Hello,

We build packing cells for small food firms and need a small six-axis articulated arm with a parallel air gripper. It lifts cartons by the upright fin on their top (2 mm thick, 20 mm high), swings round and sets them down. Some users will fit their own tools. We expect to take 1,500 a year.

The rated load is 2 kg in any attitude, hand included, with its centre up to 100 mm beyond the tool face. A full carton weighs 1.2 kg and always stays upright. The wrist centre must reach 504 mm. From waist to tool the axes need ±240°, ±120°, 0 to 160°, ±200°, ±120° and ±360°, at 225, 150, 275, 412, 450 and 720°/s. The arm should return to a taught point within 0.05 mm. It runs two shifts a day.

If the power fails, the arm must not sink, and it must still know its position after a weekend. If the waist, shoulder, elbow or wrist pitch overruns at full speed, no metal may break.

It stands on four M8 studs on a 135 mm square. The base may cover 220 x 280 mm, plugs not counted, and arm and gripper together may weigh 23 kg. The tool face follows ISO 9409-1-31.5-4-M5. Our controller stands under the bench. It sends 200 V and 48 V motor power and 24 V for brakes, encoders and tool signals, over one power cable and one signal cable. Four 4 mm air lines at 0.5 MPa must run inside the arm as far as the forearm. The room is dry, 0 to 40 °C; IP30 will do.

The maker is a light-alloy foundry with its own machine shop. It has no heat treatment, and it assembles by hand with ordinary keys.

Regards

## Design

**What the shoulder has to hold**

The worst static case is the arm stretched level with 2 kg at 100 mm beyond the tool face. I estimate the links at 5.8 kg (upper arm with its drives), 2.3 kg (elbow), 2.0 kg (forearm) and 0.9 kg (wrist). About the shoulder axis J2 that gives 9.81 x (5.8 x 0.115 + 2.3 x 0.24 + 2.0 x 0.40 + 0.9 x 0.52 + 2 x 0.67) = 37.5 N m. The elbow J3 sees about 15 N m. The wrist pitch J5 sees 2 x 9.81 x 0.17 = 3.3 N m, plus about 0.3 N m for the wrist itself.

For the reach I take 230 mm from J2 to J3 and 270 mm from there to the wrist centre, with the forearm set 50 mm to the outside of the bend. Fully stretched this is 230 + √(270² + 50²) = 504.6 mm. The offset is there for folding. At 160° and 150 mm from the elbow, two links in line would have their axes only 150 x sin 20° = 51 mm apart, and the forearm's half depth alone is 48 mm. With the offset the distance is 101 mm.

**Gearing, and where the motors go**

Planetary gears would be easier to find, but 0.05 mm at 570 mm is 18 seconds of arc, and their backlash is many times that. I choose strain wave reducers, bought as sealed units with their own output bearings. A motor in line with the J2 reducer would end 183 mm from the arm's middle. Beside the reducer it lies inside the arm, and the cover over its belt ends at 88 mm. At J1 and J4 a belt also frees the middle of the reducer for cables. Every joint gets one.

| Joint | Motor, N m | Belt x reducer | At the joint, 70% efficient | Reducer, N m | Speed at 6,000 rpm |
|---|---|---|---|---|---|
| J1 | 0.48 | 1.22 x 100 | 41 | 40 | 295°/s |
| J2 | 0.48 | 1.22 x 120 | 49 | 52 | 245°/s |
| J3 | 0.32 | 1.22 x 100 | 27 | 24 | 295°/s |
| J4 | 0.16 | 1 x 80 | 9.0 | 7.8 | 450°/s |
| J5 | 0.095 | 1.5 x 50 | 5.0 | 5.4 | 480°/s |
| J6 | 0.095 | 0.89 x 50 | 3.0 | 3.5 | 810°/s |

J2 decides the largest unit: 37.5 N m against 49. I rate J6 at 2.75 N m, because its mitre gears lose a little more.

J6 could have its motor in the wrist. That motor is 55 mm long and would push the load out by as much, which adds 1.1 N m at J5 and leads its wires through that joint. I put both wrist motors across the forearm instead. The J6 belt drives a shaft along the J5 axis, and mitre gears turn the corner. The price is that pitching the wrist also turns the J6 input, so the controller must correct for it.

**An arm with two sides**

A single cheek would leave each reducer's bearing to take all sideways tilt. I close the upper arm into a frame: a cast cheek holds the J2 and J3 reducers, a cast housing round the motors bridges to a 5 mm plate, and the plate carries a trunnion for each joint, which runs in a support bearing. These bearings have 0.5 mm of end float, so the reducer alone locates the joint endways.

The J2 output is held by sixteen M3 screws on a 62 mm circle. At the 113 N m peak they must pass 113 / 0.031 = 3.6 kN by friction; with 2.2 kN of preload each and a friction of 0.15 they hold 5.3 kN.

**Turning more than once, and stopping**

A plain pin and post can't allow ±240°. Between them I put a loose steel ring. The turntable's pin runs 161° before it pushes the ring, and the ring swings 82° before a buffer meets the post: 243° in all. J2 has a urethane ring on a pin in front and a wedge behind. J3 has a urethane pad round a steel block, and J5 a soft cap in the forearm's front wall.

J2 in front has a hard crash within a short way: about 8 J by estimate, at some 7 kN. The pin is loaded 8.75 mm from its root, so it bends with 7,000 x 8.75 / 98 = 625 MPa. It is therefore a bought hardened dowel, pressed 19 mm deep. But on the mouth of its hole it presses with 7,000 / (10 x 19) x (4 + 6 x 8.75 / 19) = 249 MPa, and as-cast A356 yields near 100. So the hole needs a steel bush, a longer pin or both, still to be sized.

**What the foundry makes**

The nine main housings are A356 gravity die castings. Milling them from solid would turn most of each blank into chips, 1,500 times a year. Casting asks for 1.2° of draft, 1.5 mm of stock on milled faces and sand cores for the base's room, the forearm's fork and a few bores. The metal is used as cast, so the J2 reducer's M3 screws reach 6 mm into it, twice their diameter.

The turntable, the hollow reducers' pulleys and the cable guard tubes are turned from 6061-T6. Stop ring, trunnions, gear cartridge and tool flange are C45 steel, which needs no hardening here. Motor plates are laser-cut sheet. The covers are moulded ABS with 2.4 mm walls, and the buffers moulded urethane. Motors, reducers, belts, bearings, mitre gears, sockets, the gripper and its valves are bought.

**One bundle through four joints**

Hoses, motor cores and encoder pairs run in one greased, loose sleeve, about 14.7 mm across at the waist. The J1 guard tube has a 21.6 mm bore, so the bundle fills (14.7 / 21.6)² = 46% of it. It leaves the shoulder through a 42 mm liner, passes under the flap cover and enters the elbow along J3. There it loops, and goes on through J4 to the forearm. Each joint twists a free length between two clips: 470 mm for J1 and 430 mm for J4. A jacketed cable would bear less twist, and there is no room for its bending radius. Nothing is wired through J5 or J6; only the two gripper hoses pass outside.

**Building and servicing it**

The waist drive is built on its housing and lowered into the base. Turntable and shoulder follow, then the cheek with both reducers, the elbow with the J4 drive, the motor housing and plate, the forearm, and the wrist. The harness goes in last, one plug at a time, before the covers. Each motor plate has 3 mm of travel in its slots to tension the belt. The J2 and J3 belts lie under one cover, and the back-up cells under the rear one. All screws take hexagon keys of 1.5 to 4 mm; whether ordinary ones reach the deepest is to be tried.

The gripper sits on an acetal disc and an aluminium mount. Its fingers are cranked inward, so the rubber pads stand 10.4 mm apart when open and 0.4 mm when shut.

**Against the brief**

- Load: met for static holding: J2 bears 37.5 of 49 N m, J3 15 of 24, J4 3.6 of 7.8, J5 3.6 of 5.0, J1 and J6 next to nothing. The hand takes about 0.5 kg, which leaves 1.5 kg for a 1.2 kg carton. The narrow pads hold it only upright, and their grip is to be tested. Its centre hangs more than 100 mm below the tool face, so what the wrist bears while it swings is to be tested too.
- Reach: met, 504.6 mm for 504.
- Ranges: met at J1, with its stop at 243°, and at J4. The J5 cap begins at 121°, only 0.9 mm further at the barrel; whether the castings keep within that has to be worked out. Missed at J2 and J3: their stops begin as little as 0.1° beyond, which is 0.1 mm at the J3 pad, and castings can vary by more. So the J2 buffers and the J3 pad must be set back by more than that; how far, and what stopping way is left, has to be worked out. Whether the gripper hoses follow J6 through its whole range is to be tested. J4 and J6 have no stop. With the power off, nobody may roll the forearm past ±200°, or the bundle suffers; this stays open until J4 has its brake.
- Speeds: the gearing allows them, but every motor then runs above the 3,000 rpm at which its torque is rated, so full speed with 2 kg is to be tested. With a 16-tooth pulley on its motor J6 would have no reserve, and would lose 450 / 50 = 9°/s when J5 moves with it. So that pulley has 18 teeth: 720 x 18 / 16 = 810°/s, with a ninth less torque.
- Repeatability: to be tested.
- Power failure: J2, J3 and J5 have brakes. They cover cartons carried upright with J4 at zero, provided that the one at J2 holds 37.5 / 147 = 0.26 N m, which is to be tested. With the wrist cranked sideways, 2 kg puts 3.3 N m on J4, which has no brake. For "any attitude" this is missed. The J4 motor must have a brake too. That makes it heavier and 35 mm longer, and only about 9 mm are free behind it, so how the elbow can make room has to be worked out. The gripper would also let go if the air failed. So the box holds two valves for the bench: one with two coils, which stays put without current, and in the closing line a check valve, opened only by air in the other line, which traps the pressure. How long the grip then lasts is to be tested. If a hose bursts between check valve and gripper, the carton still falls. To prevent that, the check valve must move to the gripper.
- Position after a weekend: met. Four lithium AA cells back up the absolute encoders, and 60 hours at under 1 mA take less than 60 of the roughly 2,400 mAh in one cell.
- Overrun: missed at J2 in front until its pin has a stronger seat. Then all four joints are to be tested, as the energies are estimates.
- Two shifts: to be tested. The bundle twists up to about 500° a metre, about all it bears, so it and the gripper hoses are wear parts.
- Base: met, 182 x 244 mm within 220 x 280.
- Mass: met. The design figure is 19.6 kg; my sum of the links and wire comes to 20.5 kg, still under 23.
- Studs, tool face, supplies and air lines: met. The foot has four 9 mm holes on a 135 mm square, the tool face four M5 on 31.5 mm with a 20 H7 recess. One 36-pole and one 26-pole plug bring the supplies, beside an earth lead. Four 4 mm hoses reach the forearm, with fittings for 1 MPa.
- IP30: to be tested with the probe.
- 0 to 40 °C: not shown. The motors sit on thin plates under closed covers, so their heat in a 40 °C room has to be worked out, then measured.

The model that follows has neither the set-back stops, the J4 brake nor the stronger pin seat yet, and can't be released without them.

design.py (build123d, millimetres) builds the pieces and their assembly, and ends with product, the parts list, where each made piece names the folder of its shop programs. Its other words: bodies: what moves as one, the first standing still; joins: how the copies of a body hold; joints: a tree, each at 0 in the pose drawn; stops: copies that meet at the end of a range; couples: gears, screws, belts and cables; followers: pushed along until they touch; order: each copy with the way it comes from, and how far; show: about six seconds of the product at work; stands: false if it is held, hung or bolted down; mounted: what a wall, door or bench holds; pushed: stays until it is moved on; edge: stands at a table's edge; yearly: how many are made in a year; spec: the ratings, loads, sizes and flows of such a product; drives: what moves each axis; tools: tool points with their payload; harnesses: wires and cables with their ends, holds and runs, cut to length. Part 1 of 5:

FILE: design.py
import math
from collections import namedtuple
from contextlib import contextmanager
from functools import cache

from build123d import *


# ---------------------------------------------------------------- axes
SHOULDER_HEIGHT, UPPER_ARM, ELBOW_OFFSET, FOREARM, WRIST = 295, 230, 50, 270, 70
POSE = {"J1": 32, "J2": 30, "J3": 106, "J4": 0, "J5": 44, "J6": 32}
RANGE = {"J1": (-240, 240), "J2": (-120, 120), "J3": (0, 160), "J4": (-200, 200), "J5": (-120, 120), "J6": (-360, 360)}  # kept by the controller

# Each link is drawn in its own frame: z along the link, y along the pitch axes, x toward the inside of the bend.
F0 = Location()
F1 = Rot(0, 0, POSE["J1"])
F2 = F1 * Pos(0, 0, SHOULDER_HEIGHT) * Rot(0, POSE["J2"], 0)
F3 = F2 * Pos(0, 0, UPPER_ARM) * Rot(0, POSE["J3"], 0)
F4 = F3 * Pos(-ELBOW_OFFSET, 0, 0) * Rot(0, 0, POSE["J4"])
F5 = F4 * Pos(0, 0, FOREARM) * Rot(0, POSE["J5"], 0)
F6 = F5 * Pos(0, 0, WRIST) * Rot(0, 0, POSE["J6"])

# ---------------------------------------------------------------- general sizes
DRAFT = 1.2  # degrees, castings and mouldings
STOCK, CORE_STOCK = 1.5, 2  # left on cast faces that are machined: those from the die, those from a sand core
SKIN = 2.4  # wall of the moulded covers
LEAD_IN = 0.4  # chamfer on seats and shaft ends
PLAY = 0.02  # off the diameter of a pilot
N7, K7, H7, M5, G5 = -0.02, -0.006, 0.012, 0.016, -0.01  # on the diameters of bearing seats and journals: one ring is tight, the other slides into place
FLOAT = 0.5  # end float of a support bearing: the reducer alone locates the joint
BUSH_PLAY = 0.1  # round a tube, under its bonded edge bush
PITCH = {2.5: 0.45, 3: 0.5, 4: 0.7, 5: 0.8, 6: 1, 8: 1.25}
CLEAR = {2.5: 2.9, 3: 3.4, 4: 4.5, 5: 5.5, 8: 9}
SINK = {2.5: 5, 3: 6.2, 4: 8, 5: 9.5}  # counterbores for cap screws
DOWEL = 4
# Origins are set with a gauge pin through two reamed holes, at J1 = 0, J2 = 0, J3 = 90 and J5 = 0; at J4 = 0 and J6 = 0 a gauge plugs into both links.
ORIGIN_PIN = 3
WASHERS = {3: (7, 0.5), 4: (9, 0.8), 5: (10, 1)}  # captive on their screws, ISO 10644: diameter, thickness
TERMINAL = 0.8  # thickness of a ring terminal
STANDOFF = 28  # under the arm covers
WAYS = {"+X": (1, 0, 0), "-X": (-1, 0, 0), "+Y": (0, 1, 0), "-Y": (0, -1, 0), "+Z": (0, 0, 1), "-Z": (0, 0, -1)}
UP = (Align.CENTER, Align.CENTER, Align.MIN)

# ---------------------------------------------------------------- drives
# A reducer's flange stands on z = 0, its output face lies at z = out and its input ends at z = -tail.
# The hollow units have the gear sets, ratings and screw circles of their sizes; rims, the spigot, the wide cable bores and the two wrist units are built to the robot maker's order
Reducer = namedtuple("Reducer", "name ratio od flange pcd n body depth out out_d out_pcd out_n out_m bore shaft tail in_d in_pcd grams spigot", defaults=(0,))
SIZE_20 = Reducer("sealed hollow strain wave reducer, size 20, 100 to 1, 40 N m, bore 24 to order", 100, 95, 8, 84, 12, 74, 25.5, 19, 70, 62, 16, 3, 24, 30, 31.5, 37, 30.5, (938, 276, 120))
HEAVY_20 = SIZE_20._replace(name="sealed hollow strain wave reducer, size 20, heavy duty, 120 to 1, 52 N m, centring spigot 36", ratio=120, bore=21, spigot=36)
SIZE_17 = Reducer("sealed hollow strain wave reducer, size 17, 100 to 1, 24 N m", 100, 84, 7, 74, 12, 64, 28.5, 20, 60, 54, 16, 3, 19, 24, 35.5, 32, 25.5, (700, 200, 100))
SIZE_14 = Reducer("sealed hollow strain wave reducer, size 14, 80 to 1, 7.8 N m, bore 20 to order", 80, 74, 7, 64, 8, 54, 26, 19, 50, 44, 8, 3, 20, 25, 32.5, 32, 26, (490, 150, 70))
FLAT_14 = Reducer("sealed flat strain wave reducer with input shaft, size 14, 50 to 1, 5.4 N m", 50, 70, 3, 63, 6, 54, 0, 25, 45, 34, 8, 3, 0, 6, 7.5, 0, 0, (235, 130, 5))
SIZE_11 = Reducer("sealed strain wave reducer with shouldered input shaft, size 11, 50 to 1, 3.5 N m", 50, 63, 7, 55, 6, 48, 22, 0, 40, 13, 6, 3, 0, 6, 52, 0, 0, (155, 65, 9))
OUTPUT_PILOT = 2.5  # how far an output reaches into the link that it carries
NOSE, SPIGOT_HIGH = 7, 4  # a housing's nose is this much wider than the output in it; the height of an output's spigot

# A motor's flange lies on z = 0, with the shaft up; stator, brake and encoder follow downward.
# Flanges: 40 across with two ears on a 46 circle, before an eight-sided body, and NEMA 11. Power and torque hold at 3000 rpm; the speed named is the highest.
Motor = namedtuple("Motor", "name square stator brake encoder pilot pcd m shaft reach grams amps")
MOTORS = {
    "J1": Motor("AC servo motor 150 W 200 V, 0.48 N m, 6000 rpm, absolute encoder", 40, 58, 0, 22, 30, 46, 4, 8, 25, 570, 1.3),
    "J2": Motor("AC servo motor 150 W 200 V, 0.48 N m, 6000 rpm, absolute encoder, 24 V brake", 40, 58, 35, 22, 30, 46, 4, 8, 25, 830, 1.3),
    "J3": Motor("AC servo motor 100 W 200 V, 0.32 N m, 6000 rpm, absolute encoder, 24 V brake", 40, 46, 35, 22, 30, 46, 4, 8, 25, 700, 0.9),
    "J4": Motor("AC servo motor 50 W 200 V, 0.16 N m, 6000 rpm, absolute encoder", 40, 34, 0, 22, 30, 46, 4, 8, 25, 320, 0.8),
    "J5": Motor("AC servo motor 30 W 48 V, 0.095 N m, 6000 rpm, absolute encoder, 24 V brake", 28, 38, 19, 17, 22, 32.5, 2.5, 6, 21, 240, 1.2),
    "J6": Motor("AC servo motor 30 W 48 V, 0.095 N m, 6000 rpm, absolute encoder", 28, 38, 0, 17, 22, 32.5, 2.5, 6, 21, 170, 1.2),
}
MOTOR_FLANGE, MOTOR_CORNER = 8, {40: 10, 28: 1.4}
# Each motor's plugs, all latched: power (600 V, 5 A a pin), encoder, and at 200 V the brake apart. Of two neighbours no plugs are alike.
MOTOR_PLUGS = {"J1": ("Micro-Fit 2x2", "JST GH 6"), "J2": ("Micro-Fit 2x2", "JST GH 6", "JST PA 2"), "J3": ("Micro-Fit 2x3", "JST GH 7", "JST PA 3"),
               "J4": ("Micro-Fit 2x2", "JST GH 6"), "J5": ("Micro-Fit 2x3", "JST GH 7"), "J6": ("Micro-Fit 2x2", "JST GH 6")}
PLUG_SIZES = {"Micro-Fit 2x2": (6.9, 6.9), "Micro-Fit 2x3": (9.9, 6.9), "JST GH 6": (8.8, 4.2), "JST GH 7": (10, 4.2), "JST PA 2": (6, 5.3), "JST PA 3": (8, 5.3)}
SOCKET_SPOTS = {"J1": [(-5, 0), (5, 0)], "J2": [(-5.5, -5), (1.5, -4), (-5.5, 6)], "J3": [(-11, 0), (-11, -10), (-11, 10)],
                "J4": [(-6, -5.5), (-6, 4.5)], "J5": [(-8, 0), (1, 0)], "J6": [(-8, 0), (1, 0)]}
SOCKET_PLAY, SOCKET_DEPTH = 0.5, 6.5
FLAT = 0.5  # depth of the flat on a shaft, under its set screw
KEYS = {8: (2, 10, 1.2), 6: (2, 6, 1.2)}  # DIN 6885 A, opposite the flat: width, length, depth in the shaft
KEY_AT = 16  # from a motor's flange to the middle of its key seat, which is closed at both ends

# Round-tooth belts of 3 mm pitch: teeth of the driven pulley, of the motor's pulley and of the belt
BELTS = {"J1": (44, 36, 72), "J2": (44, 36, 100), "J3": (44, 36, 119), "J4": (36, 36, 64), "J5": (24, 16, 85), "J6": (16, 18, 82)}
BELT_PITCH, BELT_WIDTH, BELT_BACK, BELT_LAND = 3, 6, 0.8, 0.38
GROOVE_WIDTH, GROOVE_DEPTH, TIP_ROUND = 2, 1.3, 0.3  # HTD 3M, ISO 13050
PULLEY_FACE, PULLEY_RIM, PULLEY_HUB = 7, 1, 6  # bought pulleys
INPUT_FACE, INPUT_PILOT, BELT_BEHIND = 8, 2, 4.5  # pulleys on the reducers; the belt's middle behind the input's end
WIDE_BEARING, THIN_BEARING, BEARING_626, BEARING_686 = (50, 65, 7), (30, 42, 7), (6, 19, 6), (6, 13, 5)
MITRE_MODULE, MITRE_TEETH, MITRE_FACE, MITRE_BACK, MITRE_SCREW = 0.8, 20, 3.5, 16, 12.3
# On the J6 input, bearing, shim and mitre gear are stacked against a shoulder. The shim is picked with a depth gauge from the reducer's flange, to put the gear's back within 0.02 of its place.
GEAR_SHIM, INPUT_SHOULDER = 0.5, 8.5


def pitch_radius(teeth):
    return teeth * BELT_PITCH / (2 * math.pi)


def centre_distance(joint):
    driven, driver, teeth = BELTS[joint]
    step, c = pitch_radius(driven) - pitch_radius(driver), 50
    for _ in range(20):
        a = math.asin(step / c)
        c = ((teeth - (driven + driver) / 2) * BELT_PITCH - 2 * a * step) / (2 * math.cos(a))
    return c


def polar(r, degrees, centre=(0, 0)):
    return centre[0] + r * math.cos(math.radians(degrees)), centre[1] + r * math.sin(math.radians(degrees))


def ring(pcd, n, start=0, centre=(0, 0)):
    return [polar(pcd / 2, start + 360 * k / n, centre) for k in range(n)]


def flange_holes(unit, centre=(0, 0), turn=0):
    return ring(unit.pcd, unit.n, 180 / unit.n + turn, centre)


def output_holes(unit, centre=(0, 0)):
    return ring(unit.out_pcd, unit.out_n, 0, centre)


def four(u, v, centre=(0, 0)):
    return [(centre[0] + i * u, centre[1] + k * v) for i, k in ((1, -1), (1, 1), (-1, 1), (-1, -1))]


def against(centre, big, degrees, r):
    """A corner of radius r that lies just outside a circle."""
    return *polar(big + abs(r) + 0.2, degrees, centre), r


def oblong(u0, u1, v0, v1, r):
    """An outline is a list of circles (u, v, radius), anticlockwise, joined by tangents; a negative radius is hollow."""
    return [(u1 - r, v0 + r, r), (u1 - r, v1 - r, r), (u0 + r, v1 - r, r), (u0 + r, v0 + r, r)]


def edge_normal(a, b):
    """The way, in degrees, that an outline's straight edge from circle a to circle b faces."""
    return math.degrees(math.atan2(b[1] - a[1], b[0] - a[0]) - math.acos((a[2] - b[2]) / math.dist(a[:2], b[:2])))


# ---------------------------------------------------------------- base
DRUM_R, DRUM_WALL, BAND_R, BAND_Z, BASE_TOP, RIM_TOP, RIM_HALF, PAD_HALF = 79, 5, 91, 113, 142, 153, 52, 58.5
FOOT, FOOT_HIGH, FOOT_BOLTS = 160, 11, four(67.5, 67.5)
FOOT_PADS, BAND_SEAM, BAND_STEP = 50, 63, 0.8  # from the middle to the corner pads, and to the step in the top band
FOOT_DOWELS = [(52, 68), (52, -68)]  # 6 H7
PAD_HOLES = four(51, 42, (0, 82))
BOX_HALF, BOX_END, BOX_DECK, BOX_SEAM, BOX_FRONT, BOX_TOP, BOX_LIP, BOX_OPENING = 60, -140, 64, -95, -83, 132, -105, 49
BOX_COVER_END, BOX_COVER_KNEE, BOX_COVER_EAVE = -153, -121, 110
BOX_COVER_SCREWS = [(-100, 73), (-100, 113)]
LIP_HALF, LIP_LAND = 56.4, BOX_HALF - SKIN - 0.2  # the cast lip is loose in the battery cover; four milled lands take its screws
BASE_EARTH, BASE_EARTH_FACE = (0, 15), -122
BOTTOM_D, BOTTOM_SEAT, BOTTOM_SCREWS = 150, 5.5, ring(141, 4, 45)
SHEET = 2  # bottom, connector and battery plates
CONNECTOR_SCREWS, BATTERY_SCREWS = four(54.5, 22, (0, 32)), four(53, 9, (0, 93))
SOCKETS, SOCKET_D = [(22, 25), (-22, 25)], 24
AIR_INLETS = [(y, 48) for y in (-41, -27, 27, 41)]
SITE_EARTH, PLATE_EARTH, BARE = (0, 46), (-12, 50), 0.1  # two clinched studs on spot faces, masked from the paint: the installer's outside, the bonding wire's inside
BOARD_SIZE, BOARD_Z, BOARD_HOLES, BOARD_STANDOFF = (80, 44, 1.6), 94, four(36, 18), 8
CELL_Z, CELL_STEP, HOLDER_SCREWS = 96, 15, [(-15, 0), (15, 0)]
LEAD_HOLE = (43, 94)
EAR_TOP, COLLAR_R, COLLAR_KNEE, COLLAR_TOP, J1_SEAT = 149, 71, 165, 175, 151
WAIST_SUNK = [polar(83, a) for a in (-42, 0, 42, 138, 180, 222)]
WAIST_PROUD = [polar(83, a) for a in (-32, 203)]
WAIST_DOWELS = [polar(82, a) for a in (20, 160)]
BAND_CHILL = polar(81, 199)  # the top band is cast against a chill here, where the throat joins it
J1_MOTOR, J1_STANDOFF = (centre_distance("J1"), 0), 40
# The waist turns more than once: a pin in the turntable takes a greased steel ring along by its dog, until a buffer under the ring meets a pin in the housing, at 243 degrees.
STOP_R, STOP_PIN, STOP_FREE, STOP_SWING = 53, 10, 161, 82
STOP_DRIVER, STOP_POST = [(STOP_R, 0)], [(-STOP_R, 0)]
POST_BODY, POST_PROUD, POST_FLANGE, POST_SCREWS = 15, 6.5, (31, 4), [(0, -12), (0, 12)]  # the housing's pin is a post, bolted by a flange under the floor
RING_IN, RING_ROOM, RING_TRACK, RING_NOTCH, TRACK_CUTTER = 48, 61, 6, 7, 12
BUFFER_SIZE, BUFFER_ARC, BUFFER_PEG, PEG_HIGH = (9.6, 6.2), 38, 5, 2.6  # each buffer gives 10 mm before it fills its notch
J1_ORIGIN = [(0, 171)]
PLATE, PLATE_SCREW = 3, 28  # motor plates: thickness, and their screws from the motor's axis

# ---------------------------------------------------------------- shoulder
TABLE_R, TABLE_TOP, FOOT_TOP = 64, 182, 193
# A guard tube's flange stands on z = 0; its pilot lies below, and the tube runs on through the reducer, 0.4 clear of the fast shaft
Guard = namedtuple("Guard", "d wall length pilot seat flange thick")
J1_TUBE, J4_TUBE = Guard(SIZE_20.bore - 0.8, 0.8, 79, 28, 11.5, 34, 6), Guard(SIZE_14.bore - 0.8, 0.8, 73, 23, 5.5, 37, 3)
J4_TUBE_SCREWS, J4_TUBE_MOUTH = ring(30, 4, 45), 5.5
J2_AT = (0, SHOULDER_HEIGHT)
BARREL_R, SHOULDER_NEAR, SHOULDER_FAR, PARTING, WEB = 56, -40, 34.5, 13, 9
LID_D, LID_SCREWS = 100, ring(90, 4, 45)  # the lid's seat and the pilot of the J2 output are bored in one setting
SHOULDER = [(37, 184.5, 5), (51, 244, -8), (*J2_AT, BARREL_R), (-38.5, 231, -8), (-35.5, 194.5, 5), (-35.5, 184.5, 5)]
SHOULDER_ROOM = [(23, 208, 8), (39, 247, -8), (*J2_AT, LID_D / 2 - STOCK), (-34, 243, -8), (-20, 208, 8)]
SHOULDER_SCREWS = four(18, 48) + [polar(56, a) for a in (-32, -14, 14, 32)]
LUG_SCREWS = [(42, -57), (55, -39)]  # they blank the threads for a transport bracket, in a lug of the foot
SHOULDER_DOWEL, SHOULDER_EARTH = [(41, 0)], (10, 220)
NECK_ARC = LID_D / 2 + 1.5
NECK_PLATE, NECK_SHEET = [(33, 202, 3), against(J2_AT, NECK_ARC, 310, 3), (*J2_AT, -NECK_ARC), against(J2_AT, NECK_ARC, 243, 3), (-30, 202, 3)], 1.5
NECK_SCREWS = [(31, 205), (31, 237), (-23, 237), (-27, 205)]

# ---------------------------------------------------------------- upper arm
J3_AT = (0, UPPER_ARM)
CHEEK_IN, CHEEK_POCKET, CHEEK_PARTING, CHEEK_FLOOR, CHEEK_OUT = 36, 50, 52, 55, 62
CHEEK = [(0, 0, 60), (54, 160, -30), (*J3_AT, 50), (-27, 165, 50)]
CHEEK_POCKETS = [
    [(-68, 163, 3), (-34, 170, 3), (-65, 186, 3)],
    [against(J3_AT, 49, 236, 2.5), (*J3_AT, -49), against(J3_AT, 49, 198, 3), (-61, 196, 3)],
    [against((0, 0), 61, 152, 2.5), (0, 0, -61), against((0, 0), 61, 124, 2.5), (-22, 104, -48), against((-22, 104), 48, 220, 3)],
]
CHEEK_LUGS, LUG_FACE = [(-7, -63), (-51, 259)], 41
MARK_SEAT, MARK_HOLES = -62.3, [(47.5, 6), (47.5, -2)]
J2_ORIGIN, J3_ORIGIN = [(CHEEK_LUGS[0][0], SHOULDER_HEIGHT + CHEEK_LUGS[0][1])], [(UPPER_ARM - CHEEK_LUGS[1][1], CHEEK_LUGS[1][0])]  # under the lugs
# Just past each end of J2 an edge of the cheek meets a buffer: in front a ring on a pin in the far face of the shoulder,
# behind a wedge that nests between the turntable and the end of the shoulder's foot. Metal stays clear to J2_CLEAR
J2_STOP, J2_CLEAR, J2_BUFFER, J2_PIN_DEPTH = RANGE["J2"][1] + 0.1, RANGE["J2"][1] + 3.2, (18, 16), 19


def beside_cheek(sense, lever, r):
    """The middle of a circle that the cheek's edge touches at its front (1) or back (-1) stop."""
    way = edge_normal(*(CHEEK[:2] if sense > 0 else (CHEEK[-1], CHEEK[0]))) - sense * J2_STOP
    return polar(sense * lever, way + 90, polar(CHEEK[0][2] + r, way, J2_AT))


J2_STOP_PIN = [beside_cheek(1, 55, J2_BUFFER[0] / 2)]
WEDGE_FACE, WEDGE_PEG, WEDGE_PEG_END, WEDGE_CORE = [(*beside_cheek(-1, lever, 1), 1) for lever in (76, 93)], [(-31, 189)], SHOULDER_FAR - 6, 4.5
WEDGE = [(WEDGE_FACE[0][0], TABLE_TOP + 1, 1), *WEDGE_FACE, (WEDGE_FACE[1][0], TABLE_TOP + 1, 1)]
WEDGE_PLAN, FOOT_END = [(-20, 30, 1), (-20, 54, 1), (-30, 54, 1), (-43, 30, 1)], WEDGE[0][0] + 1
# Just past each end of J3 the elbow meets an end of the pad, and squeezes it against a steel block whose foot is let into the cheek.
J3_STOP, J3_STOP_FACE, STOP_WALL = RANGE["J3"][1] + 0.1, -6.3, 5  # the folded end: its angle, the elbow's face in the elbow's frame, the pad's wall


def under_elbow(depth, lever, r):
    """A corner that lies `depth` before the elbow's face at the folded stop."""
    return *polar(lever, 90 - J3_STOP, polar(J3_STOP_FACE + depth + r, -J3_STOP, J3_AT)), r


STOP_FOOT, STOP_FLOOR, STOP_TOP = [(13, 175.5, 7.5), (*J3_AT, -47.5), against(J3_AT, 47.5, 251, 3.2), (-19, 173, 3.2)], 42, 23
STOP_NOSE = [under_elbow(STOP_WALL, 68, 1.5), under_elbow(STOP_WALL, 55, 1.5), (-2.5, 178.9, 1.5), (-2.5, 169.5, 1.5)]
STOP_PAD = [under_elbow(STOP_WALL, 70.5, 1.5), under_elbow(0, 70.5, 1.5), under_elbow(0, 56, 3), (-5.5, 179.4, 3), (-5.5, 170, 3)]
STOP_SCREWS, STOP_SEAT = [(1.5, 175), (13, 174.5)], STOP_TOP + 4.2
ROLL_RELIEF = [(17, 154, 6.2), (44, 80, 6.2), (52, 83, 6.2), (33, 160, 6.2)]  # the folded forearm rolls past here
J2_BELT_WAY, J3_BELT_WAY = 92.5, 250.5  # from each axis to its motor, degrees from x
J2_MOTOR, J3_MOTOR = polar(centre_distance("J2"), J2_BELT_WAY), polar(centre_distance("J3"), J3_BELT_WAY, J3_AT)
CAN, CAN_WALL = [(11, 80, 18), (-5.5, 140.5, 13), (-53.2, 131, 14), (-21, 104, 43.2)], 3.2  # its front clears the folded forearm at any roll
CAN_BOLTS, CAN_FLANGE = [(-56, 149.5), (-42, 152), (-28, 154.5)], 5
CAN_JACK = [(-49, 151.5)]  # a screw in this thread lifts the housing off its dowels
CAN_SCREWS, CAN_DOWELS, CAN_RIBS = [(-32, 70), (-9, 146)], [(-53, 88), (6.5, 119)], (252, 100, 207, 20)
FLAP_IN, FLAP_OUT, FLAP_PLATE = -42, -80, 5
FLAP = [(0, 0, 57), (61, 162, -40), (*J3_AT, 25), (-53, 175, -28), (-57, 129, 15)]
FLAP_SCREWS = [(-14, 182), (9, 126), (-46, 81), (32, 68)]
STUD_RELIEF = [polar(-0.8, CAN_RIBS[3], FLAP_SCREWS[1])]  # a notch inside the motor housing's rim, under one standoff of the flap
FLAP_WINDOW = [(15, 72, 4), (15, 100, 4), (6, 107, 4), (3, 115.2, -4), (-2, 136, 4), (-44, 123, 17), (-58, 100, 4), (-30, 92, -4), (-21.5, 80, 4), (-13, 72, 4)]
ARM_EARTH = (12, 59)
BELT_COVER = [(0, 0, 51), (54, 160, -35), (*J3_AT, 42), (-44, 166, 26), (-26, 90, 40)]
BELT_COVER_SCREWS = [(-47, 177), (-45, 49), (-25, 179), (30, 48)]
SEAT = 5  # from a cover's face to the underside of its screw bosses
# The trunk passes both support bearings, aslant through the wide one at J2, in plastic liners with rounded mouths
TRUNNIONS, TRUNNION_WALL, TRUNNION_COLLAR = [((0, 0), WIDE_BEARING), (J3_AT, THIN_BEARING)], 2, 3
LINER_WALL, LINER_FLANGE, LINER_MOUTHS, LINER_PRESS = 2, 1.5, (3, 1.5), 0.15

# ---------------------------------------------------------------- elbow
J4_AT = (-ELBOW_OFFSET, 0)
ELBOW_R, ELBOW_NEAR, ELBOW_FAR, ELBOW_FRONT, ELBOW_WALL = 46, -35, 34.5, 74, 4
ELBOW_NOSE = [(-13, -51, 4), (-6, -49, -3), (0, 0, ELBOW_R), (3, 56, -9)]
ELBOW = [*ELBOW_NOSE, (-10, 72.5, 4), (-105, 72.5, 4), (-100, -39, 11), (-79, -60, 10), (-41, -64, 6)]
ELBOW_ROOM = [(-19, -48, 4), (-7, -49, -7), (0, 0, ELBOW_R - 5), (3, 56, -14), (-15, 60, 4), (-100, 60, 4), (-100, -39, 6), (-79, -60, 5), (-42, -61, 4)]
SIDE_PLATE = [*ELBOW_NOSE, (-10, 71, 4), (-26.5, 71, 4), (-60, -36, -29.5), (-37, -64, 4)]
SIDE_SCREWS, SIDE_OUT = [(-15, -45), (36, -14), (-13, 67)], -40
SIDE_DOWELS, SIDE_DOWEL_DEPTH = [(22, -32), (-22, 68.5)], 7.5  # they put the support bearing on the reducer's axis
ELBOW_EARTH, ELBOW_LEDGE = (-38, -48), 27.5
HOOD_OUT = -54
# The hood's sections: y, then its outline there
HOOD = [
    (ELBOW_NEAR, [(-35, 69, 5), (-103, 69, 5), (-100, -39, 10), (-79, -60, 9), (-47, -64, 5), (-60, -36, 30)]),
    (-48, [(-38.8, 67.4, 5), (-102.4, 67.4, 5), (-99.4, -37.4, 10), (-78.4, -56.8, 9), (-49, -60.8, 5), (-63.7, -33.4, 30)]),
    (HOOD_OUT, [(-41, 66.5, 5), (-102, 66.5, 5), (-99, -35.5, 10), (-78, -53, 9), (-50.5, -57, 5), (-66, -30.5, 30)]),
]
HOOD_SCREWS = [(-97, 61), (-52, -56)]
J4_BELT_WAY = 220
J4_MOTOR, J4_MOTOR_Z = polar(centre_distance("J4"), J4_BELT_WAY, J4_AT), 20
BRACKET_Y, BRACKET_SCREWS = 22, [(-56, 4), (-56, -12)]

# ---------------------------------------------------------------- forearm and wrist
J5_AT = (0, FOREARM)
FORE_START, FORE_WEB, FORE_WALL_Z, FORK_Z, FORE_HALF, FORE_SIDE, FORK_IN, FORE_OUT = 76, 99, 196, 200, 48, 41, 33, 54
FORE_NOSE = [(FORE_HALF - 40, 220, 40), (*J5_AT, 43.5), (40 - FORE_HALF, 220, 40)]
FORE_COVER_SCREWS = [(36, 87), (-36, 87), (34, 238), (-34, 238)]
FORE_CROWN = [(44.5, 40, 4.6), (29.6, FORE_OUT - 18, 18), (-29.6, FORE_OUT - 18, 18), (-44.5, 40, 4.6), (0, 20, 4.6)]  # the covers' section: bevelled, so the folded forearm rolls clear of the arm
FORE_COVER_SEAT = FORE_OUT - 5.6
FORE_COVER_GATE = (20, FORE_START + 1.2)
FORK_POCKETS = [oblong(14, 44, 207, 229, 3), [(40.5, 244.5, 2), against(J5_AT, 36, 342, 2), (*J5_AT, -36), against(J5_AT, 36, 318, 2)]]
WINDOW_Z = 94
WINDOW, PANEL_Z, PANEL_DEPTH = oblong(-24, 24, WINDOW_Z - 6.5, WINDOW_Z + 6.5, 4), 106, 0.4
HOSE_MOUNTS = [((2, 190), 100), ((-2, 215), 80)]  # place and heading on the far cover
BLOCK_SCREWS = [(-27, WINDOW_Z), (27, WINDOW_Z)]
ACCESS_D = 50
J5_STOP, J5_BUFFER_R = RANGE["J5"][1] + 1, 27.6  # the wrist's barrel meets the rim of the cap on the access hole
J4_ORIGIN, J5_ORIGIN_R = [(0, 90), (-21, 90)], 36
FORE_EARTH = (-38, 149)
J5_BELT_WAY, J6_BELT_WAY = 280.7, 259.3
J5_MOTOR, J6_MOTOR = polar(centre_distance("J5"), J5_BELT_WAY, J5_AT), polar(centre_distance("J6"), J6_BELT_WAY, J5_AT)
LEDGE, WRIST_PLATE_SCREWS, WRIST_BELT_Y, J5_SEAT = 29, [(20, -12), (20, 12)], 46, 39
GUARD_POST = (5, 14)  # a spacer under one screw of the J5 motor keeps the trunk off its pulley: diameter and height
HUB_R, HUB_NEAR, WRIST_R, WRIST_FRONT, GEAR_ROOM = 27, -32, 32, 58, 18
VENT, VENT_X, GAUGE_THREADS = [(-18, 35)], 24.5, [(0, 41), (0, 46)]
CARTRIDGE_SCREWS, WRIST_SCREWS = ring(23, 4, 22.5), [p for p in output_holes(FLAT_14) if abs(p[0]) > 1]  # clear of the J6 shaft
TOOL_D, TOOL_RECESS, TOOL_HOLES, TOOL_DOWEL = 40, 20, ring(31.5, 4, 45), [(15.75, 0)]  # ISO 9409-1-31.5-4-M5

# ---------------------------------------------------------------- gripper, from the tool flange
DISC_D, DISC_SKIRT, DISC_END, MOUNT_END = 70, 4, 10, 23
MOUNT_SCREWS, GRIPPER_SCREWS = four(10, 28.5), [(0, 14), (0, -14)]
TOOL_PINS, TOOL_PIN_START, TOOL_PIN_LENGTH = [(8, [(0, 0)]), (4, [(-10, 0)])], 4, 24  # a pilot and a dowel through disc, mount and gripper
DISC_INSERT, DISC_SLEEVE = (4, 6), (7, 4)  # diameter and length; no screw clamps the plastic
GRIPPER_SIZE, GUIDE_END, JAW_Y, JAW_STROKE = (27.6, 42, 54), 86, 17, 5
PORTS = [(-7, 33), (7, 42)]
FINGER_SIZE, FINGER_Z, FINGER_SCREWS, PAD_Z, PAD_WALL = (14, 4, 44), 88, [(0, 94), (0, 102)], 116, 1.5
FINGER_KNEE, FINGER_TIP = (108, 113), 6.7  # the fingers are cranked inward, so that their pads close on the fin of a carton

# Cable clips: the middle of each eye, and the bundle's way through it in degrees from x
CLIP_BAND, CLIP_ARM = 1.2, 12
BASE_CLIP, SHOULDER_CLIP, ARM_CLIP, ELBOW_CLIP, FORE_CLIP = (-15, -45), (-1, 238), (-33, 91), (-35, -6), (-29, 150)
BASE_CLIP_WAY, ARM_CLIP_WAY, ELBOW_CLIP_WAY, FORE_CLIP_WAY, CLIP_STANDOFF = 205, 270, 335, 220, 8
BASE_TIES = [(-25, 49.5), (-12, 36)]


def clip_screw(eye, way):
    return polar(CLIP_ARM, way - 90, eye)


# ================================================================ features
def point(way, level, spot):
    """A point on the face across `way` at `level`; spot gives its other two coordinates in the order x, y, z."""
    p = list(spot[:2])
    p.insert("XYZ".index(way[-1]), level)
    return tuple(p)


def facing(way, level=0, spot=(0, 0)):
    return Plane(point(way, level, spot), x_dir=(0, 1, 0) if "X" in way else (1, 0, 0), z_dir=WAYS[way])


def outline(circles, inset=0.0, way="+Z"):
    """The sketch of an outline, for a plane that faces `way`."""
    if way in ("+Y", "-Z", "-X"):
        circles = [(u, -v, r) for u, v, r in reversed(circles)]
    circles = [(Vector(u, v), r - inset) for u, v, r in circles]
    with BuildSketch(mode=Mode.PRIVATE) as sketch:
        if len(circles) == 1:
            with Locations(circles[0][0]):
                Circle(circles[0][1])
        else:
            pairs = list(zip(circles, circles[1:] + circles[:1]))
            normals = [math.degrees(math.atan2((b - a).Y, (b - a).X) - math.acos((ra - rb) / (b - a).length)) for (a, ra), (b, rb) in pairs]
            with BuildLine():
                for k, ((a, ra), (b, rb)) in enumerate(pairs):
                    first, last = normals[k - 1], normals[k]
                    sweep_angle = (last - first) % 360 if ra > 0 else -((first - last) % 360)
                    ThreePointArc(*(a + polar(ra, first + sweep_angle * t) for t in (0, 0.5, 1)))
                    Line(a + polar(ra, last), b + polar(rb, last))
            make_face()
    face = sketch.face()
    return face if face.normal_at().Z > 0 else -face


def pad(circles, start, end, axis="Y", inset=0.0, taper=DRAFT, edge=0.0, mode=Mode.ADD):
    """Extrudes an outline along an axis from start to end (or to two ends), narrowing by the draft; edge rounds the end."""
    halves = []
    for stop in end if isinstance(end, tuple) else (end,):
        way = ("+" if stop > start else "-") + axis
        with BuildPart(mode=Mode.PRIVATE) as half:
            extrude(outline(circles, inset, way), abs(stop - start))
            if taper:
                draft([f for f in half.faces() if abs(f.normal_at().Z) < 0.5], Plane.XY, taper)
            if edge:
                fillet(half.faces().sort_by(Axis.Z)[-1].edges(), edge)
        halves.append(half.solid().moved(facing(way, start).location))
    add(halves[0].fuse(*halves[1:]) if halves[1:] else halves[0], mode=mode)


def pocket(circles, start, end, axis="Y", **more):
    pad(circles, start, end, axis, mode=Mode.SUBTRACT, **more)


def bosses(spots, d, start, end, axis="Y", **more):
    for u, v in spots:
        pad([(u, v, d / 2)], start, end, axis, **more)


def rod(d, start, end, axis="Z", spots=((0, 0),), mode=Mode.ADD):
    add([Solid.make_cylinder(d / 2, abs(end - start), facing("+" + axis, min(start, end), spot)) for spot in spots], mode=mode)


def hollow(d, start, end, axis="Z", spots=((0, 0),)):
    rod(d, start, end, axis, spots, Mode.SUBTRACT)


def block(x0, x1, y0, y1, z0, z1, mode=Mode.ADD):
    add(Solid.make_box(x1 - x0, y1 - y0, z1 - z0, Plane((x0, y0, z0))), mode=mode)


def turned(profile, planes=(Plane.XY,), mode=Mode.ADD):
    """Revolves a profile of (radius, z) about the normal of each plane."""
    with BuildPart(mode=Mode.PRIVATE) as body:
        with BuildSketch(Plane.XZ):
            Polygon(*profile, align=None)
        revolve(axis=Axis.Z)
    add([body.solid().moved(plane.location) for plane in planes], mode=mode)


def on_cylinder(edges, r, within=0.01):
    """The longer edges that lie at this radius from the z axis."""
    return [e for e in edges if e.length > 8 and all(abs(math.hypot((e @ t).X, (e @ t).Y) - r) < within for t in (0.1, 0.5, 0.9))]


# A machined feature. It is cut from the side `way`, starts at `level` and goes `depth` into the piece.
Cut = namedtuple("Cut", "kind name way level spots d depth cored", defaults=(0,))


def faced(name, way, level, circles, tool=50, stock=4):
    """A flat face or pocket floor at `level`, inside an outline."""
    return Cut("face", name, way, level + int(way[0] + "1") * stock, circles, tool, stock)


def profiled(name, way, level, circles, depth, surplus, tool=12):
    """An outline that is left standing; the stock reaches up to `surplus` beyond it."""
    return Cut("profile", name, way, level, circles, tool, depth, surplus)


def bored(name, way, level, spot, d, depth, cored=0):
    """A seat to H7 with a lead-in; cored is the hole that is there before."""
    return Cut("bore", name, way, level, [spot], d, depth, cored)


def recessed(name, way, level, spot, d, depth, cored=0):
    return Cut("recess", name, way, level, [spot], d, depth, cored)


def nose_floor(way, level, spot, unit, stock=STOCK, spare=6):
    """The floor that a reducer's nose and seal run against, faced to `level`."""
    return recessed("floor under the reducer's nose", way, level + int(way[0] + "1") * stock, spot, unit.out_d + NOSE + spare, stock)


def notched(name, way, level, r, middle, half, d, depth):
    """The track of a cutter that runs round the z axis, `half` degrees to each side of `middle`."""
    return Cut("arc", name, way, level, [polar(r, middle + s * half) for s in (-1, 0, 1)], d, depth)


def drilled(name, way, level, spots, d, depth):
    return Cut("drill", name, way, level, spots, d, depth)


def sunk(name, way, level, spots, d, depth):
    return Cut("sink", name, way, level, spots, d, depth)


def reamed(name, way, level, spots, d, depth):
    return Cut("ream", name, way, level, spots, d, depth)


def tapped(name, way, level, spots, m, depth):
    return Cut("tap", name, way, level, spots, m, depth)


def pilot_hole(cut):
    """Diameter and depth of the drill that goes first."""
    if cut.kind == "tap":
        return round(cut.d - PITCH[cut.d], 2), cut.depth + 2 * PITCH[cut.d]
    return (round(cut.d - 0.2, 1), cut.depth + 0.8) if cut.kind == "ream" else (cut.d, cut.depth)


DRILL_POINT = math.tan(math.radians(20))  # of a 140 degree drill, for each mm of radius


def machine(cuts):
    for cut in cuts:
        r, floor = cut.d / 2, -cut.depth
        if cut.kind == "face":
            pocket(cut.spots, cut.level, cut.level + int(cut.way[0] + "1") * floor, cut.way[1], taper=0)
            continue
        if cut.kind == "arc":
            with BuildSketch(Plane.XY.offset(cut.level), mode=Mode.PRIVATE) as track:
                SlotArc(Edge.make_three_point_arc(*cut.spots), cut.d)
            extrude(track.sketch, floor, dir=WAYS[cut.way], mode=Mode.SUBTRACT)
            continue
        if cut.kind == "round":  # a face round a hub, which is left standing
            turned([(cut.cored / 2, 0), (r, 0), (r, floor), (cut.cored / 2, floor)], [facing(cut.way, cut.level, cut.spots[0])], Mode.SUBTRACT)
            continue
        if cut.kind in ("bore", "lead_in"):
            wall = [(r + LEAD_IN, 0), (r, -LEAD_IN), (r, floor), (0, floor)]
        elif cut.kind in ("recess", "sink", "line_bore"):
            wall = [(r, 0), (r, floor), (0, floor)]
        else:
            d, depth = pilot_hole(cut)
            wall = [(r, 0), (r, floor), *([(d / 2, floor), (d / 2, -depth)] if d < cut.d else []), (0, -depth - DRILL_POINT * d / 2)]
        turned([(0, 0), *wall], [facing(cut.way, cut.level, spot) for spot in cut.spots], Mode.SUBTRACT)


def machined(blank, cuts):
    with BuildPart() as piece:
        add(blank)
        machine(cuts)
    return piece.part


def lathed(profile, cuts=()):
    with BuildPart() as piece:
        turned(profile)
        machine(cuts)
    return piece.part


# ================================================================ castings
@cache
def base_core():
    """The room in the base, with the prints that hold its sand core."""
    inner = DRUM_R - DRUM_WALL
    with BuildPart() as core:
        rod(2 * (BAND_R - 7), 14, 126)
        pad(oblong(-42, 42, 16, 124, 10), -100, 100, taper=0, mode=Mode.INTERSECT)
        turned([(0, -20), (65, -20), (65, 12), (inner, 17), (inner, 124), (71.4, 130), (71.4, 175), (0, 175)])
        pad(oblong(-46, 46, 11, 122, 6), -40, BOX_LIP + 9, "X", taper=0)
        pad(oblong(-BOX_OPENING, BOX_OPENING, BOX_DECK + 5, 120, 4), BOX_LIP + 17, BOX_LIP - 20, "X", taper=0)
        pad(oblong(5 - BOX_HALF, BOX_HALF - 5, 5, BOX_DECK - 6, 4), BOX_FRONT - 6, BOX_END + 9, "X", taper=0)
        pad(oblong(-BOX_OPENING, BOX_OPENING, 7, BOX_DECK - 7, 3), BOX_END + 12, BOX_END - 20, "X", taper=0)
        pocket([(*BASE_EARTH, 6), (BASE_EARTH[0], 0, 8)], BASE_EARTH_FACE - STOCK, BASE_EARTH_FACE + 11, "X", taper=0)  # boss for the earth screw
    return core.part


@cache
def base_pattern():
    half, low = FOOT / 2, -STOCK - 2
    with BuildPart() as foot:
        pad(oblong(-half - 1, half + 1, -half, half, 8), low - 1, 20, "Z", taper=0)
        pad(oblong(-half - 0.8, half + 0.8, low, FOOT_HIGH + 2.5, 2), 0, (-half - 1, half + 1), mode=Mode.INTERSECT)
        for s in (-1, 1):  # notches between the corner pads and the side pads
            pocket(oblong(-FOOT_PADS + 0.5, FOOT_PADS - 0.5, low - 5, 25, 2), s * (half + 1), s * (half - 8))
    with BuildPart() as base:
        pad(oblong(-100, 100, BAND_Z - 1, BASE_TOP + 3, 3), 0, (-95, 95))  # top band
        rod(2 * (BAND_R - BAND_STEP), -10, 170, mode=Mode.INTERSECT)
        pad(oblong(-BAND_SEAM - 1.4, BAND_SEAM + 1.4, BAND_Z - 1, BASE_TOP + 3, 3), 0, (-95, 95))
        pad(oblong(-PAD_HALF, PAD_HALF, low + 0.2, BASE_TOP - 4, 3), 0, (-95, 95))  # side pads
        pad(oblong(-RIM_HALF - 3, RIM_HALF + 3, BAND_Z, RIM_TOP + 3, 3), 0, (-95, 95))  # rims beside the collar
        rod(2 * BAND_R, -10, 170, mode=Mode.INTERSECT)
        rod(2 * DRUM_R, 5, BAND_Z + 5)
        add(foot.part)
        pad(oblong(BOX_FRONT - 5, -50, low + 0.4, BOX_TOP - 1, 3), 0, (-52, 52))  # throat
        box = [(BOX_FRONT - 3, low + 3.6, 3), (BOX_FRONT - 3, BOX_TOP - 2, 3), (BOX_SEAM + 3, BOX_TOP - 2, 3), (BOX_SEAM - 0.5, BOX_DECK + 0.5, -0.5), (BOX_END + 0.5, BOX_DECK - 3, 3), (BOX_END + 0.5, low + 3.6, 3)]
        pad(box, 0, (-BOX_HALF, BOX_HALF), edge=1)
        pad(oblong(BOX_LIP - 2.5, BOX_SEAM + 5, BOX_DECK - 5, BOX_TOP - SKIN - 0.8, 3), 0, (-LIP_HALF, LIP_HALF), edge=1.5)  # lip under the battery cover
        for s in (-1, 1):
            bosses(BOX_COVER_SCREWS, 8, s * (LIP_HALF - 1), s * (LIP_LAND + 1))
        fillet(on_cylinder(base.edges(), DRUM_R), 3)
    return base.part


@cache
def base_casting():
    with BuildPart() as base:
        add(base_pattern())
        add(base_core(), mode=Mode.SUBTRACT)
    return base.part


BASE_CUTS = [
    faced("mounting face", "-Z", 0, oblong(-175, 115, -120, 120, 26), stock=5),
    *[faced("relief between the corner pads", "-Z", 1.5, oblong(x0, x1, -half, half, 11), 20, 1.5) for x0, x1, half in ((-FOOT_PADS, FOOT_PADS, 105), (-155, -FOOT / 2 - 1.5, 75))],
    recessed("seat of the bottom plate", "-Z", 0, (0, 0), BOTTOM_D, BOTTOM_SEAT, 128),
    tapped("bottom plate screws", "-Z", BOTTOM_SEAT, BOTTOM_SCREWS, 3, 7),
    drilled("foot holes", "-Z", 0, FOOT_BOLTS, CLEAR[8], 15),
    reamed("locating holes", "-Z", 0, FOOT_DOWELS, 6, 7),
    faced("rims", "+Z", RIM_TOP, oblong(-85, 85, -120, 120, 26)),
    *[faced("seat of the waist housing", "+Z", BASE_TOP, oblong(x, x + 52, -92, 92, 11), 20, 12) for x in (RIM_HALF, -RIM_HALF - 52)],
    recessed("room for the collar, and way in for the waist drive", "+Z", RIM_TOP, (0, 0), 2 * COLLAR_R + 4, 28, 138),
    tapped("waist housing screws", "+Z", BASE_TOP, WAIST_SUNK + WAIST_PROUD, 5, 12),
    reamed("dowels", "+Z", BASE_TOP, WAIST_DOWELS, DOWEL, 6.5),
    faced("seat of the connector plate", "-X", BOX_END, oblong(-75, 75, -15, BOX_DECK + 14, 11), 20),
    faced("seat of the battery plate", "-X", BOX_LIP, oblong(-75, 75, BOX_DECK + 1, BOX_TOP + 12, 11), 20),
    tapped("connector plate screws", "-X", BOX_END, CONNECTOR_SCREWS, 3, 7),
    tapped("battery plate screws", "-X", BOX_LIP, BATTERY_SCREWS, 3, 7),
    sunk("bare seat of the earth terminal", "-X", BASE_EARTH_FACE - STOCK, [BASE_EARTH], 14, STOCK),
    tapped("earth screw", "-X", BASE_EARTH_FACE, [BASE_EARTH], 4, 7.5),
    *[cut for way, s in (("-Y", -1), ("+Y", 1)) for cut in (
        *[faced("seat of a foot bolt", way, s * 59, oblong(x, x + 27, FOOT_HIGH, FOOT_HIGH + 6, 2.6), 5, 22) for x in (PAD_HALF - 1.6, -PAD_HALF - 25.4)],
        sunk("spot faces for the transport brackets", way, s * 82, PAD_HOLES, 10, 11),
        tapped("transport threads", way, s * 71, PAD_HOLES, 6, 8),
        sunk("lands under the battery cover", way, s * (LIP_LAND + 1), BOX_COVER_SCREWS, 9, 1),
        tapped("battery cover screws", way, s * LIP_LAND, BOX_COVER_SCREWS, 3, 5.5))],
]


def make_base():
    return machined(base_casting(), BASE_CUTS)


@cache
def waist_housing_casting():
    low = BASE_TOP - STOCK
    with BuildPart() as housing:
        for x in (RIM_HALF + 0.5, -RIM_HALF - 50.5):  # two ears
            pad(oblong(x, x + 50, -90, 90, 3), low, EAR_TOP, "Z", taper=2)
        pad([(0, 0, BAND_R)], low - 1, EAR_TOP + 1, "Z", mode=Mode.INTERSECT)
        turned([(SIZE_20.body / 2 - 2, low), (COLLAR_R + 0.6, low), (COLLAR_R, COLLAR_KNEE), (TABLE_R + 1.5, COLLAR_TOP), (RING_ROOM - STOCK, COLLAR_TOP), (RING_ROOM - STOCK - 1, J1_SEAT + 4), (56, J1_SEAT + STOCK), (SIZE_20.body / 2 - STOCK, J1_SEAT + STOCK)])
    return housing.part


EAR_SEAT = EAR_TOP - 2.5  # under the low heads of the sunk screws
J1_POSTS = [(J1_MOTOR[0], s * PLATE_SCREW) for s in (-1, 1)]
POST_SPOTS = [(x - STOP_R, y) for x, y in POST_SCREWS]

WAIST_HOUSING_CUTS = [
    faced("underside", "-Z", BASE_TOP, oblong(-120, 120, -105, 105, 26)),
    drilled("screw holes", "-Z", BASE_TOP, WAIST_SUNK + WAIST_PROUD, CLEAR[5], 8),
    reamed("dowels", "-Z", BASE_TOP, WAIST_DOWELS, DOWEL + PLAY, 4),
    tapped("motor standoffs", "-Z", BASE_TOP, J1_POSTS, 4, 7.5),
    reamed("stop post", "-Z", BASE_TOP, STOP_POST, POST_BODY, J1_SEAT - BASE_TOP + 1),
    tapped("stop post screws", "-Z", BASE_TOP, POST_SPOTS, 4, J1_SEAT - BASE_TOP + 0.5),
    recessed("seat of reducer and stop ring", "+Z", COLLAR_TOP, (0, 0), 2 * RING_ROOM, COLLAR_TOP - J1_SEAT, 68),
    bored("reducer bore", "+Z", J1_SEAT, (0, 0), SIZE_20.body, 10, 68),
    tapped("reducer screws", "+Z", J1_SEAT, flange_holes(SIZE_20), 3, 10.5),
    sunk("screw seats", "+Z", EAR_TOP, WAIST_SUNK, SINK[5], EAR_TOP - EAR_SEAT),
    sunk("start of the origin hole", "+Y", COLLAR_R, J1_ORIGIN, 5, 5),
    reamed("origin hole", "+Y", COLLAR_R - 5, J1_ORIGIN, ORIGIN_PIN, 6),
]


def make_waist_housing():
    return machined(waist_housing_casting(), WAIST_HOUSING_CUTS)


J2_FACE, J3_FACE = CHEEK_IN - SIZE_20.out, CHEEK_IN - SIZE_17.out
LID_Y, NECK_SEAT, EARTH_FACE = SHOULDER_NEAR + 8, SHOULDER_NEAR + 2.2, SHOULDER_FAR - 5


@cache
def shoulder_casting():
    near, far = SHOULDER_NEAR - STOCK, SHOULDER_FAR + STOCK
    with BuildPart() as foot:
        plan = [(18, -58.5, -2), (25, -59, 3), *((*spot, 7) for spot in LUG_SCREWS), (28, PARTING, 38), (36, 48, 8), (-19, 50, 6), (-22, PARTING, 6), (-19, -50, 6)]
        pad(plan, TABLE_TOP - 5, FOOT_TOP + 5, "Z", taper=0)
        pad(oblong(-40, 80, TABLE_TOP - 2.8, FOOT_TOP + 2, 3), PARTING, (-68, 60), mode=Mode.INTERSECT)
    with BuildPart() as room:
        pad(SHOULDER_ROOM, near - 1, WEB - STOCK, edge=3)
        pad(oblong(-24, 22, 211, 229, 7), WEB - 8, EARTH_FACE - 0.4, edge=3)
        bosses(NECK_SCREWS, 11, far, near - 2, mode=Mode.SUBTRACT)
        pocket([(*NECK_SCREWS[2], 5), (-36, 255, 9)], WEB, near - 2)
        for x, z in LID_SCREWS:
            pocket([(x, z + SHOULDER_HEIGHT, 6), (1.4 * x, z + SHOULDER_HEIGHT + 4, 9)], WEB, near - 2)
    with BuildPart() as shoulder:
        pad(SHOULDER, PARTING, (near, far))
        add(foot.part)
        add(room.part, mode=Mode.SUBTRACT)
        pocket([(*J2_AT, BARREL_R - 5)], far + 1, J2_FACE + OUTPUT_PILOT + STOCK, edge=2)  # skirt round the reducer
    return shoulder.part


CAN_LEANING = polar(CAN[-1][1], 90 + J2_CLEAR, polar(CAN[-1][0], J2_CLEAR, J2_AT))
SHOULDER_CUTS = [
    faced("near rim", "-Y", SHOULDER_NEAR, oblong(-70, 70, FOOT_TOP + 3, 366, 11), 20),
    bored("seat of the lid", "-Y", SHOULDER_NEAR, J2_AT, LID_D, LID_Y - SHOULDER_NEAR, 76),
    Cut("line_bore", "pilot of the J2 output, in line with the lid", "-Y", WEB - STOCK, [J2_AT], HEAVY_20.spigot, J2_FACE + OUTPUT_PILOT - WEB + 3 * STOCK),
    faced("seat of the neck plate", "-Y", NECK_SEAT, [(x, z, r + 0.4) for x, z, r in NECK_PLATE], 6, 2.7),
    tapped("lid screws", "-Y", LID_Y, [(x, z + SHOULDER_HEIGHT) for x, z in LID_SCREWS], 3, 8),
    tapped("neck plate screws", "-Y", NECK_SEAT, NECK_SCREWS, 3, 7),
    sunk("seats of the output screws", "-Y", WEB - 3, output_holes(SIZE_20, J2_AT), SINK[3], 3),
    faced("far rim", "+Y", SHOULDER_FAR, oblong(-70, 70, FOOT_TOP + 3, 366, 11), 20),
    nose_floor("+Y", J2_FACE + OUTPUT_PILOT, J2_AT, HEAVY_20),
    recessed("seat of the J2 output", "+Y", J2_FACE + OUTPUT_PILOT, J2_AT, HEAVY_20.out_d + 1, OUTPUT_PILOT, HEAVY_20.spigot),
    Cut("lead_in", "pilot of the J2 output", "+Y", J2_FACE, [J2_AT], HEAVY_20.spigot, 1),
    drilled("output screws", "+Y", J2_FACE, output_holes(SIZE_20, J2_AT), CLEAR[3], 10),
    tapped("cable clip", "-Y", WEB - STOCK, [clip_screw(SHOULDER_CLIP, 90)], 3, 7),
    sunk("bare seat of the earth terminal", "-Y", EARTH_FACE - 1.5, [SHOULDER_EARTH], 12, 1.5),
    tapped("earth screw", "+Y", SHOULDER_FAR, [SHOULDER_EARTH], 4, 7),
    reamed("stop pin", "+Y", SHOULDER_FAR, J2_STOP_PIN, STOP_PIN + N7, J2_PIN_DEPTH),  # only its press fit holds this pin
    reamed("origin hole", "+Y", SHOULDER_FAR, J2_ORIGIN, ORIGIN_PIN, 6),
    faced("seat of the wedge", "+Y", SHOULDER_FAR, oblong(-55, FOOT_END, TABLE_TOP - 16, FOOT_TOP + 16, 11), 20, 24),
    drilled("peg of the wedge", "+Y", SHOULDER_FAR, WEDGE_PEG, BUFFER_PEG, 8),
    recessed("relief for the motor housing, leaning back", "+Y", SHOULDER_FAR, CAN_LEANING, 2 * CAN[-1][2], 16, 2 * CAN[-1][2] - 8),
    faced("foot", "-Z", TABLE_TOP, oblong(-70, 95, -85, 85, 26)),
    drilled("cable way", "-Z", TABLE_TOP, [(0, 0)], 25, 23),
    bored("pilot on the flange of the guard tube", "-Z", TABLE_TOP, (0, 0), J1_TUBE.flange, J1_TUBE.thick + 0.1, 25),
    drilled("foot screws", "-Z", TABLE_TOP, SHOULDER_SCREWS, CLEAR[4], 14),
    tapped("threads in the lug", "-Z", TABLE_TOP, LUG_SCREWS, 4, 14),
    reamed("dowel", "-Z", TABLE_TOP, SHOULDER_DOWEL, DOWEL + PLAY, 5),
    faced("top of the near foot", "-Y", SHOULDER_NEAR, oblong(-55, 75, FOOT_TOP, FOOT_TOP + 24, 11), 20, 26),
    faced("top of the far foot", "+Y", SHOULDER_FAR, oblong(-55, 75, FOOT_TOP, FOOT_TOP + 24, 11), 20, 24),
    faced("top of the front foot", "+X", 43, oblong(-60, 60, FOOT_TOP, FOOT_TOP + 24, 11), 20, 25),
    faced("recess for the rating plate", "-X", -31, oblong(-24, 20, 197, 233, 4.2), 8, 12),
]


def make_shoulder():
    return machined(shoulder_casting(), SHOULDER_CUTS)


ARM_PLATE_SCREWS = {joint: [(x, z + s * PLATE_SCREW) for s in (-1, 1)] for joint, (x, z) in (("J2", J2_MOTOR), ("J3", J3_MOTOR))}


@cache
def upper_arm_casting():
    inner = CHEEK_IN - STOCK
    with BuildPart() as cheek:
        pad(CHEEK, CHEEK_PARTING, (inner, CHEEK_OUT), edge=1.4)
        for (x, z), root in zip(CHEEK_LUGS, ((-6, -52), (-40, 248))):  # lugs for setting the origins
            pad([(x, z, 6), (*root, 7)], CHEEK_PARTING, (LUG_FACE, CHEEK_FLOOR))
        pad(oblong(MARK_SEAT, -54, -10, 11, 1), CHEEK_PARTING, (CHEEK_PARTING - 8, CHEEK_PARTING + 4))  # seat of the origin mark
        pocket(BELT_COVER, CHEEK_OUT + 1, CHEEK_FLOOR + STOCK, inset=1)
        for shape in CHEEK_POCKETS:
            pocket(shape, inner - 0.5, CHEEK_POCKET, taper=2, edge=1.5)
        for spot, unit in (((0, 0), SIZE_20), (J3_AT, SIZE_17)):
            pocket([(*spot, unit.body / 2 - 2)], CHEEK_PARTING, (inner - 1, CHEEK_OUT), taper=-2)
        for x, z in (J2_MOTOR, J3_MOTOR):
            pocket(oblong(x - 21.5, x + 21.5, z - 22.5, z + 22.5, 4), CHEEK_PARTING, (inner - 1, CHEEK_OUT), taper=-2)
    return cheek.part
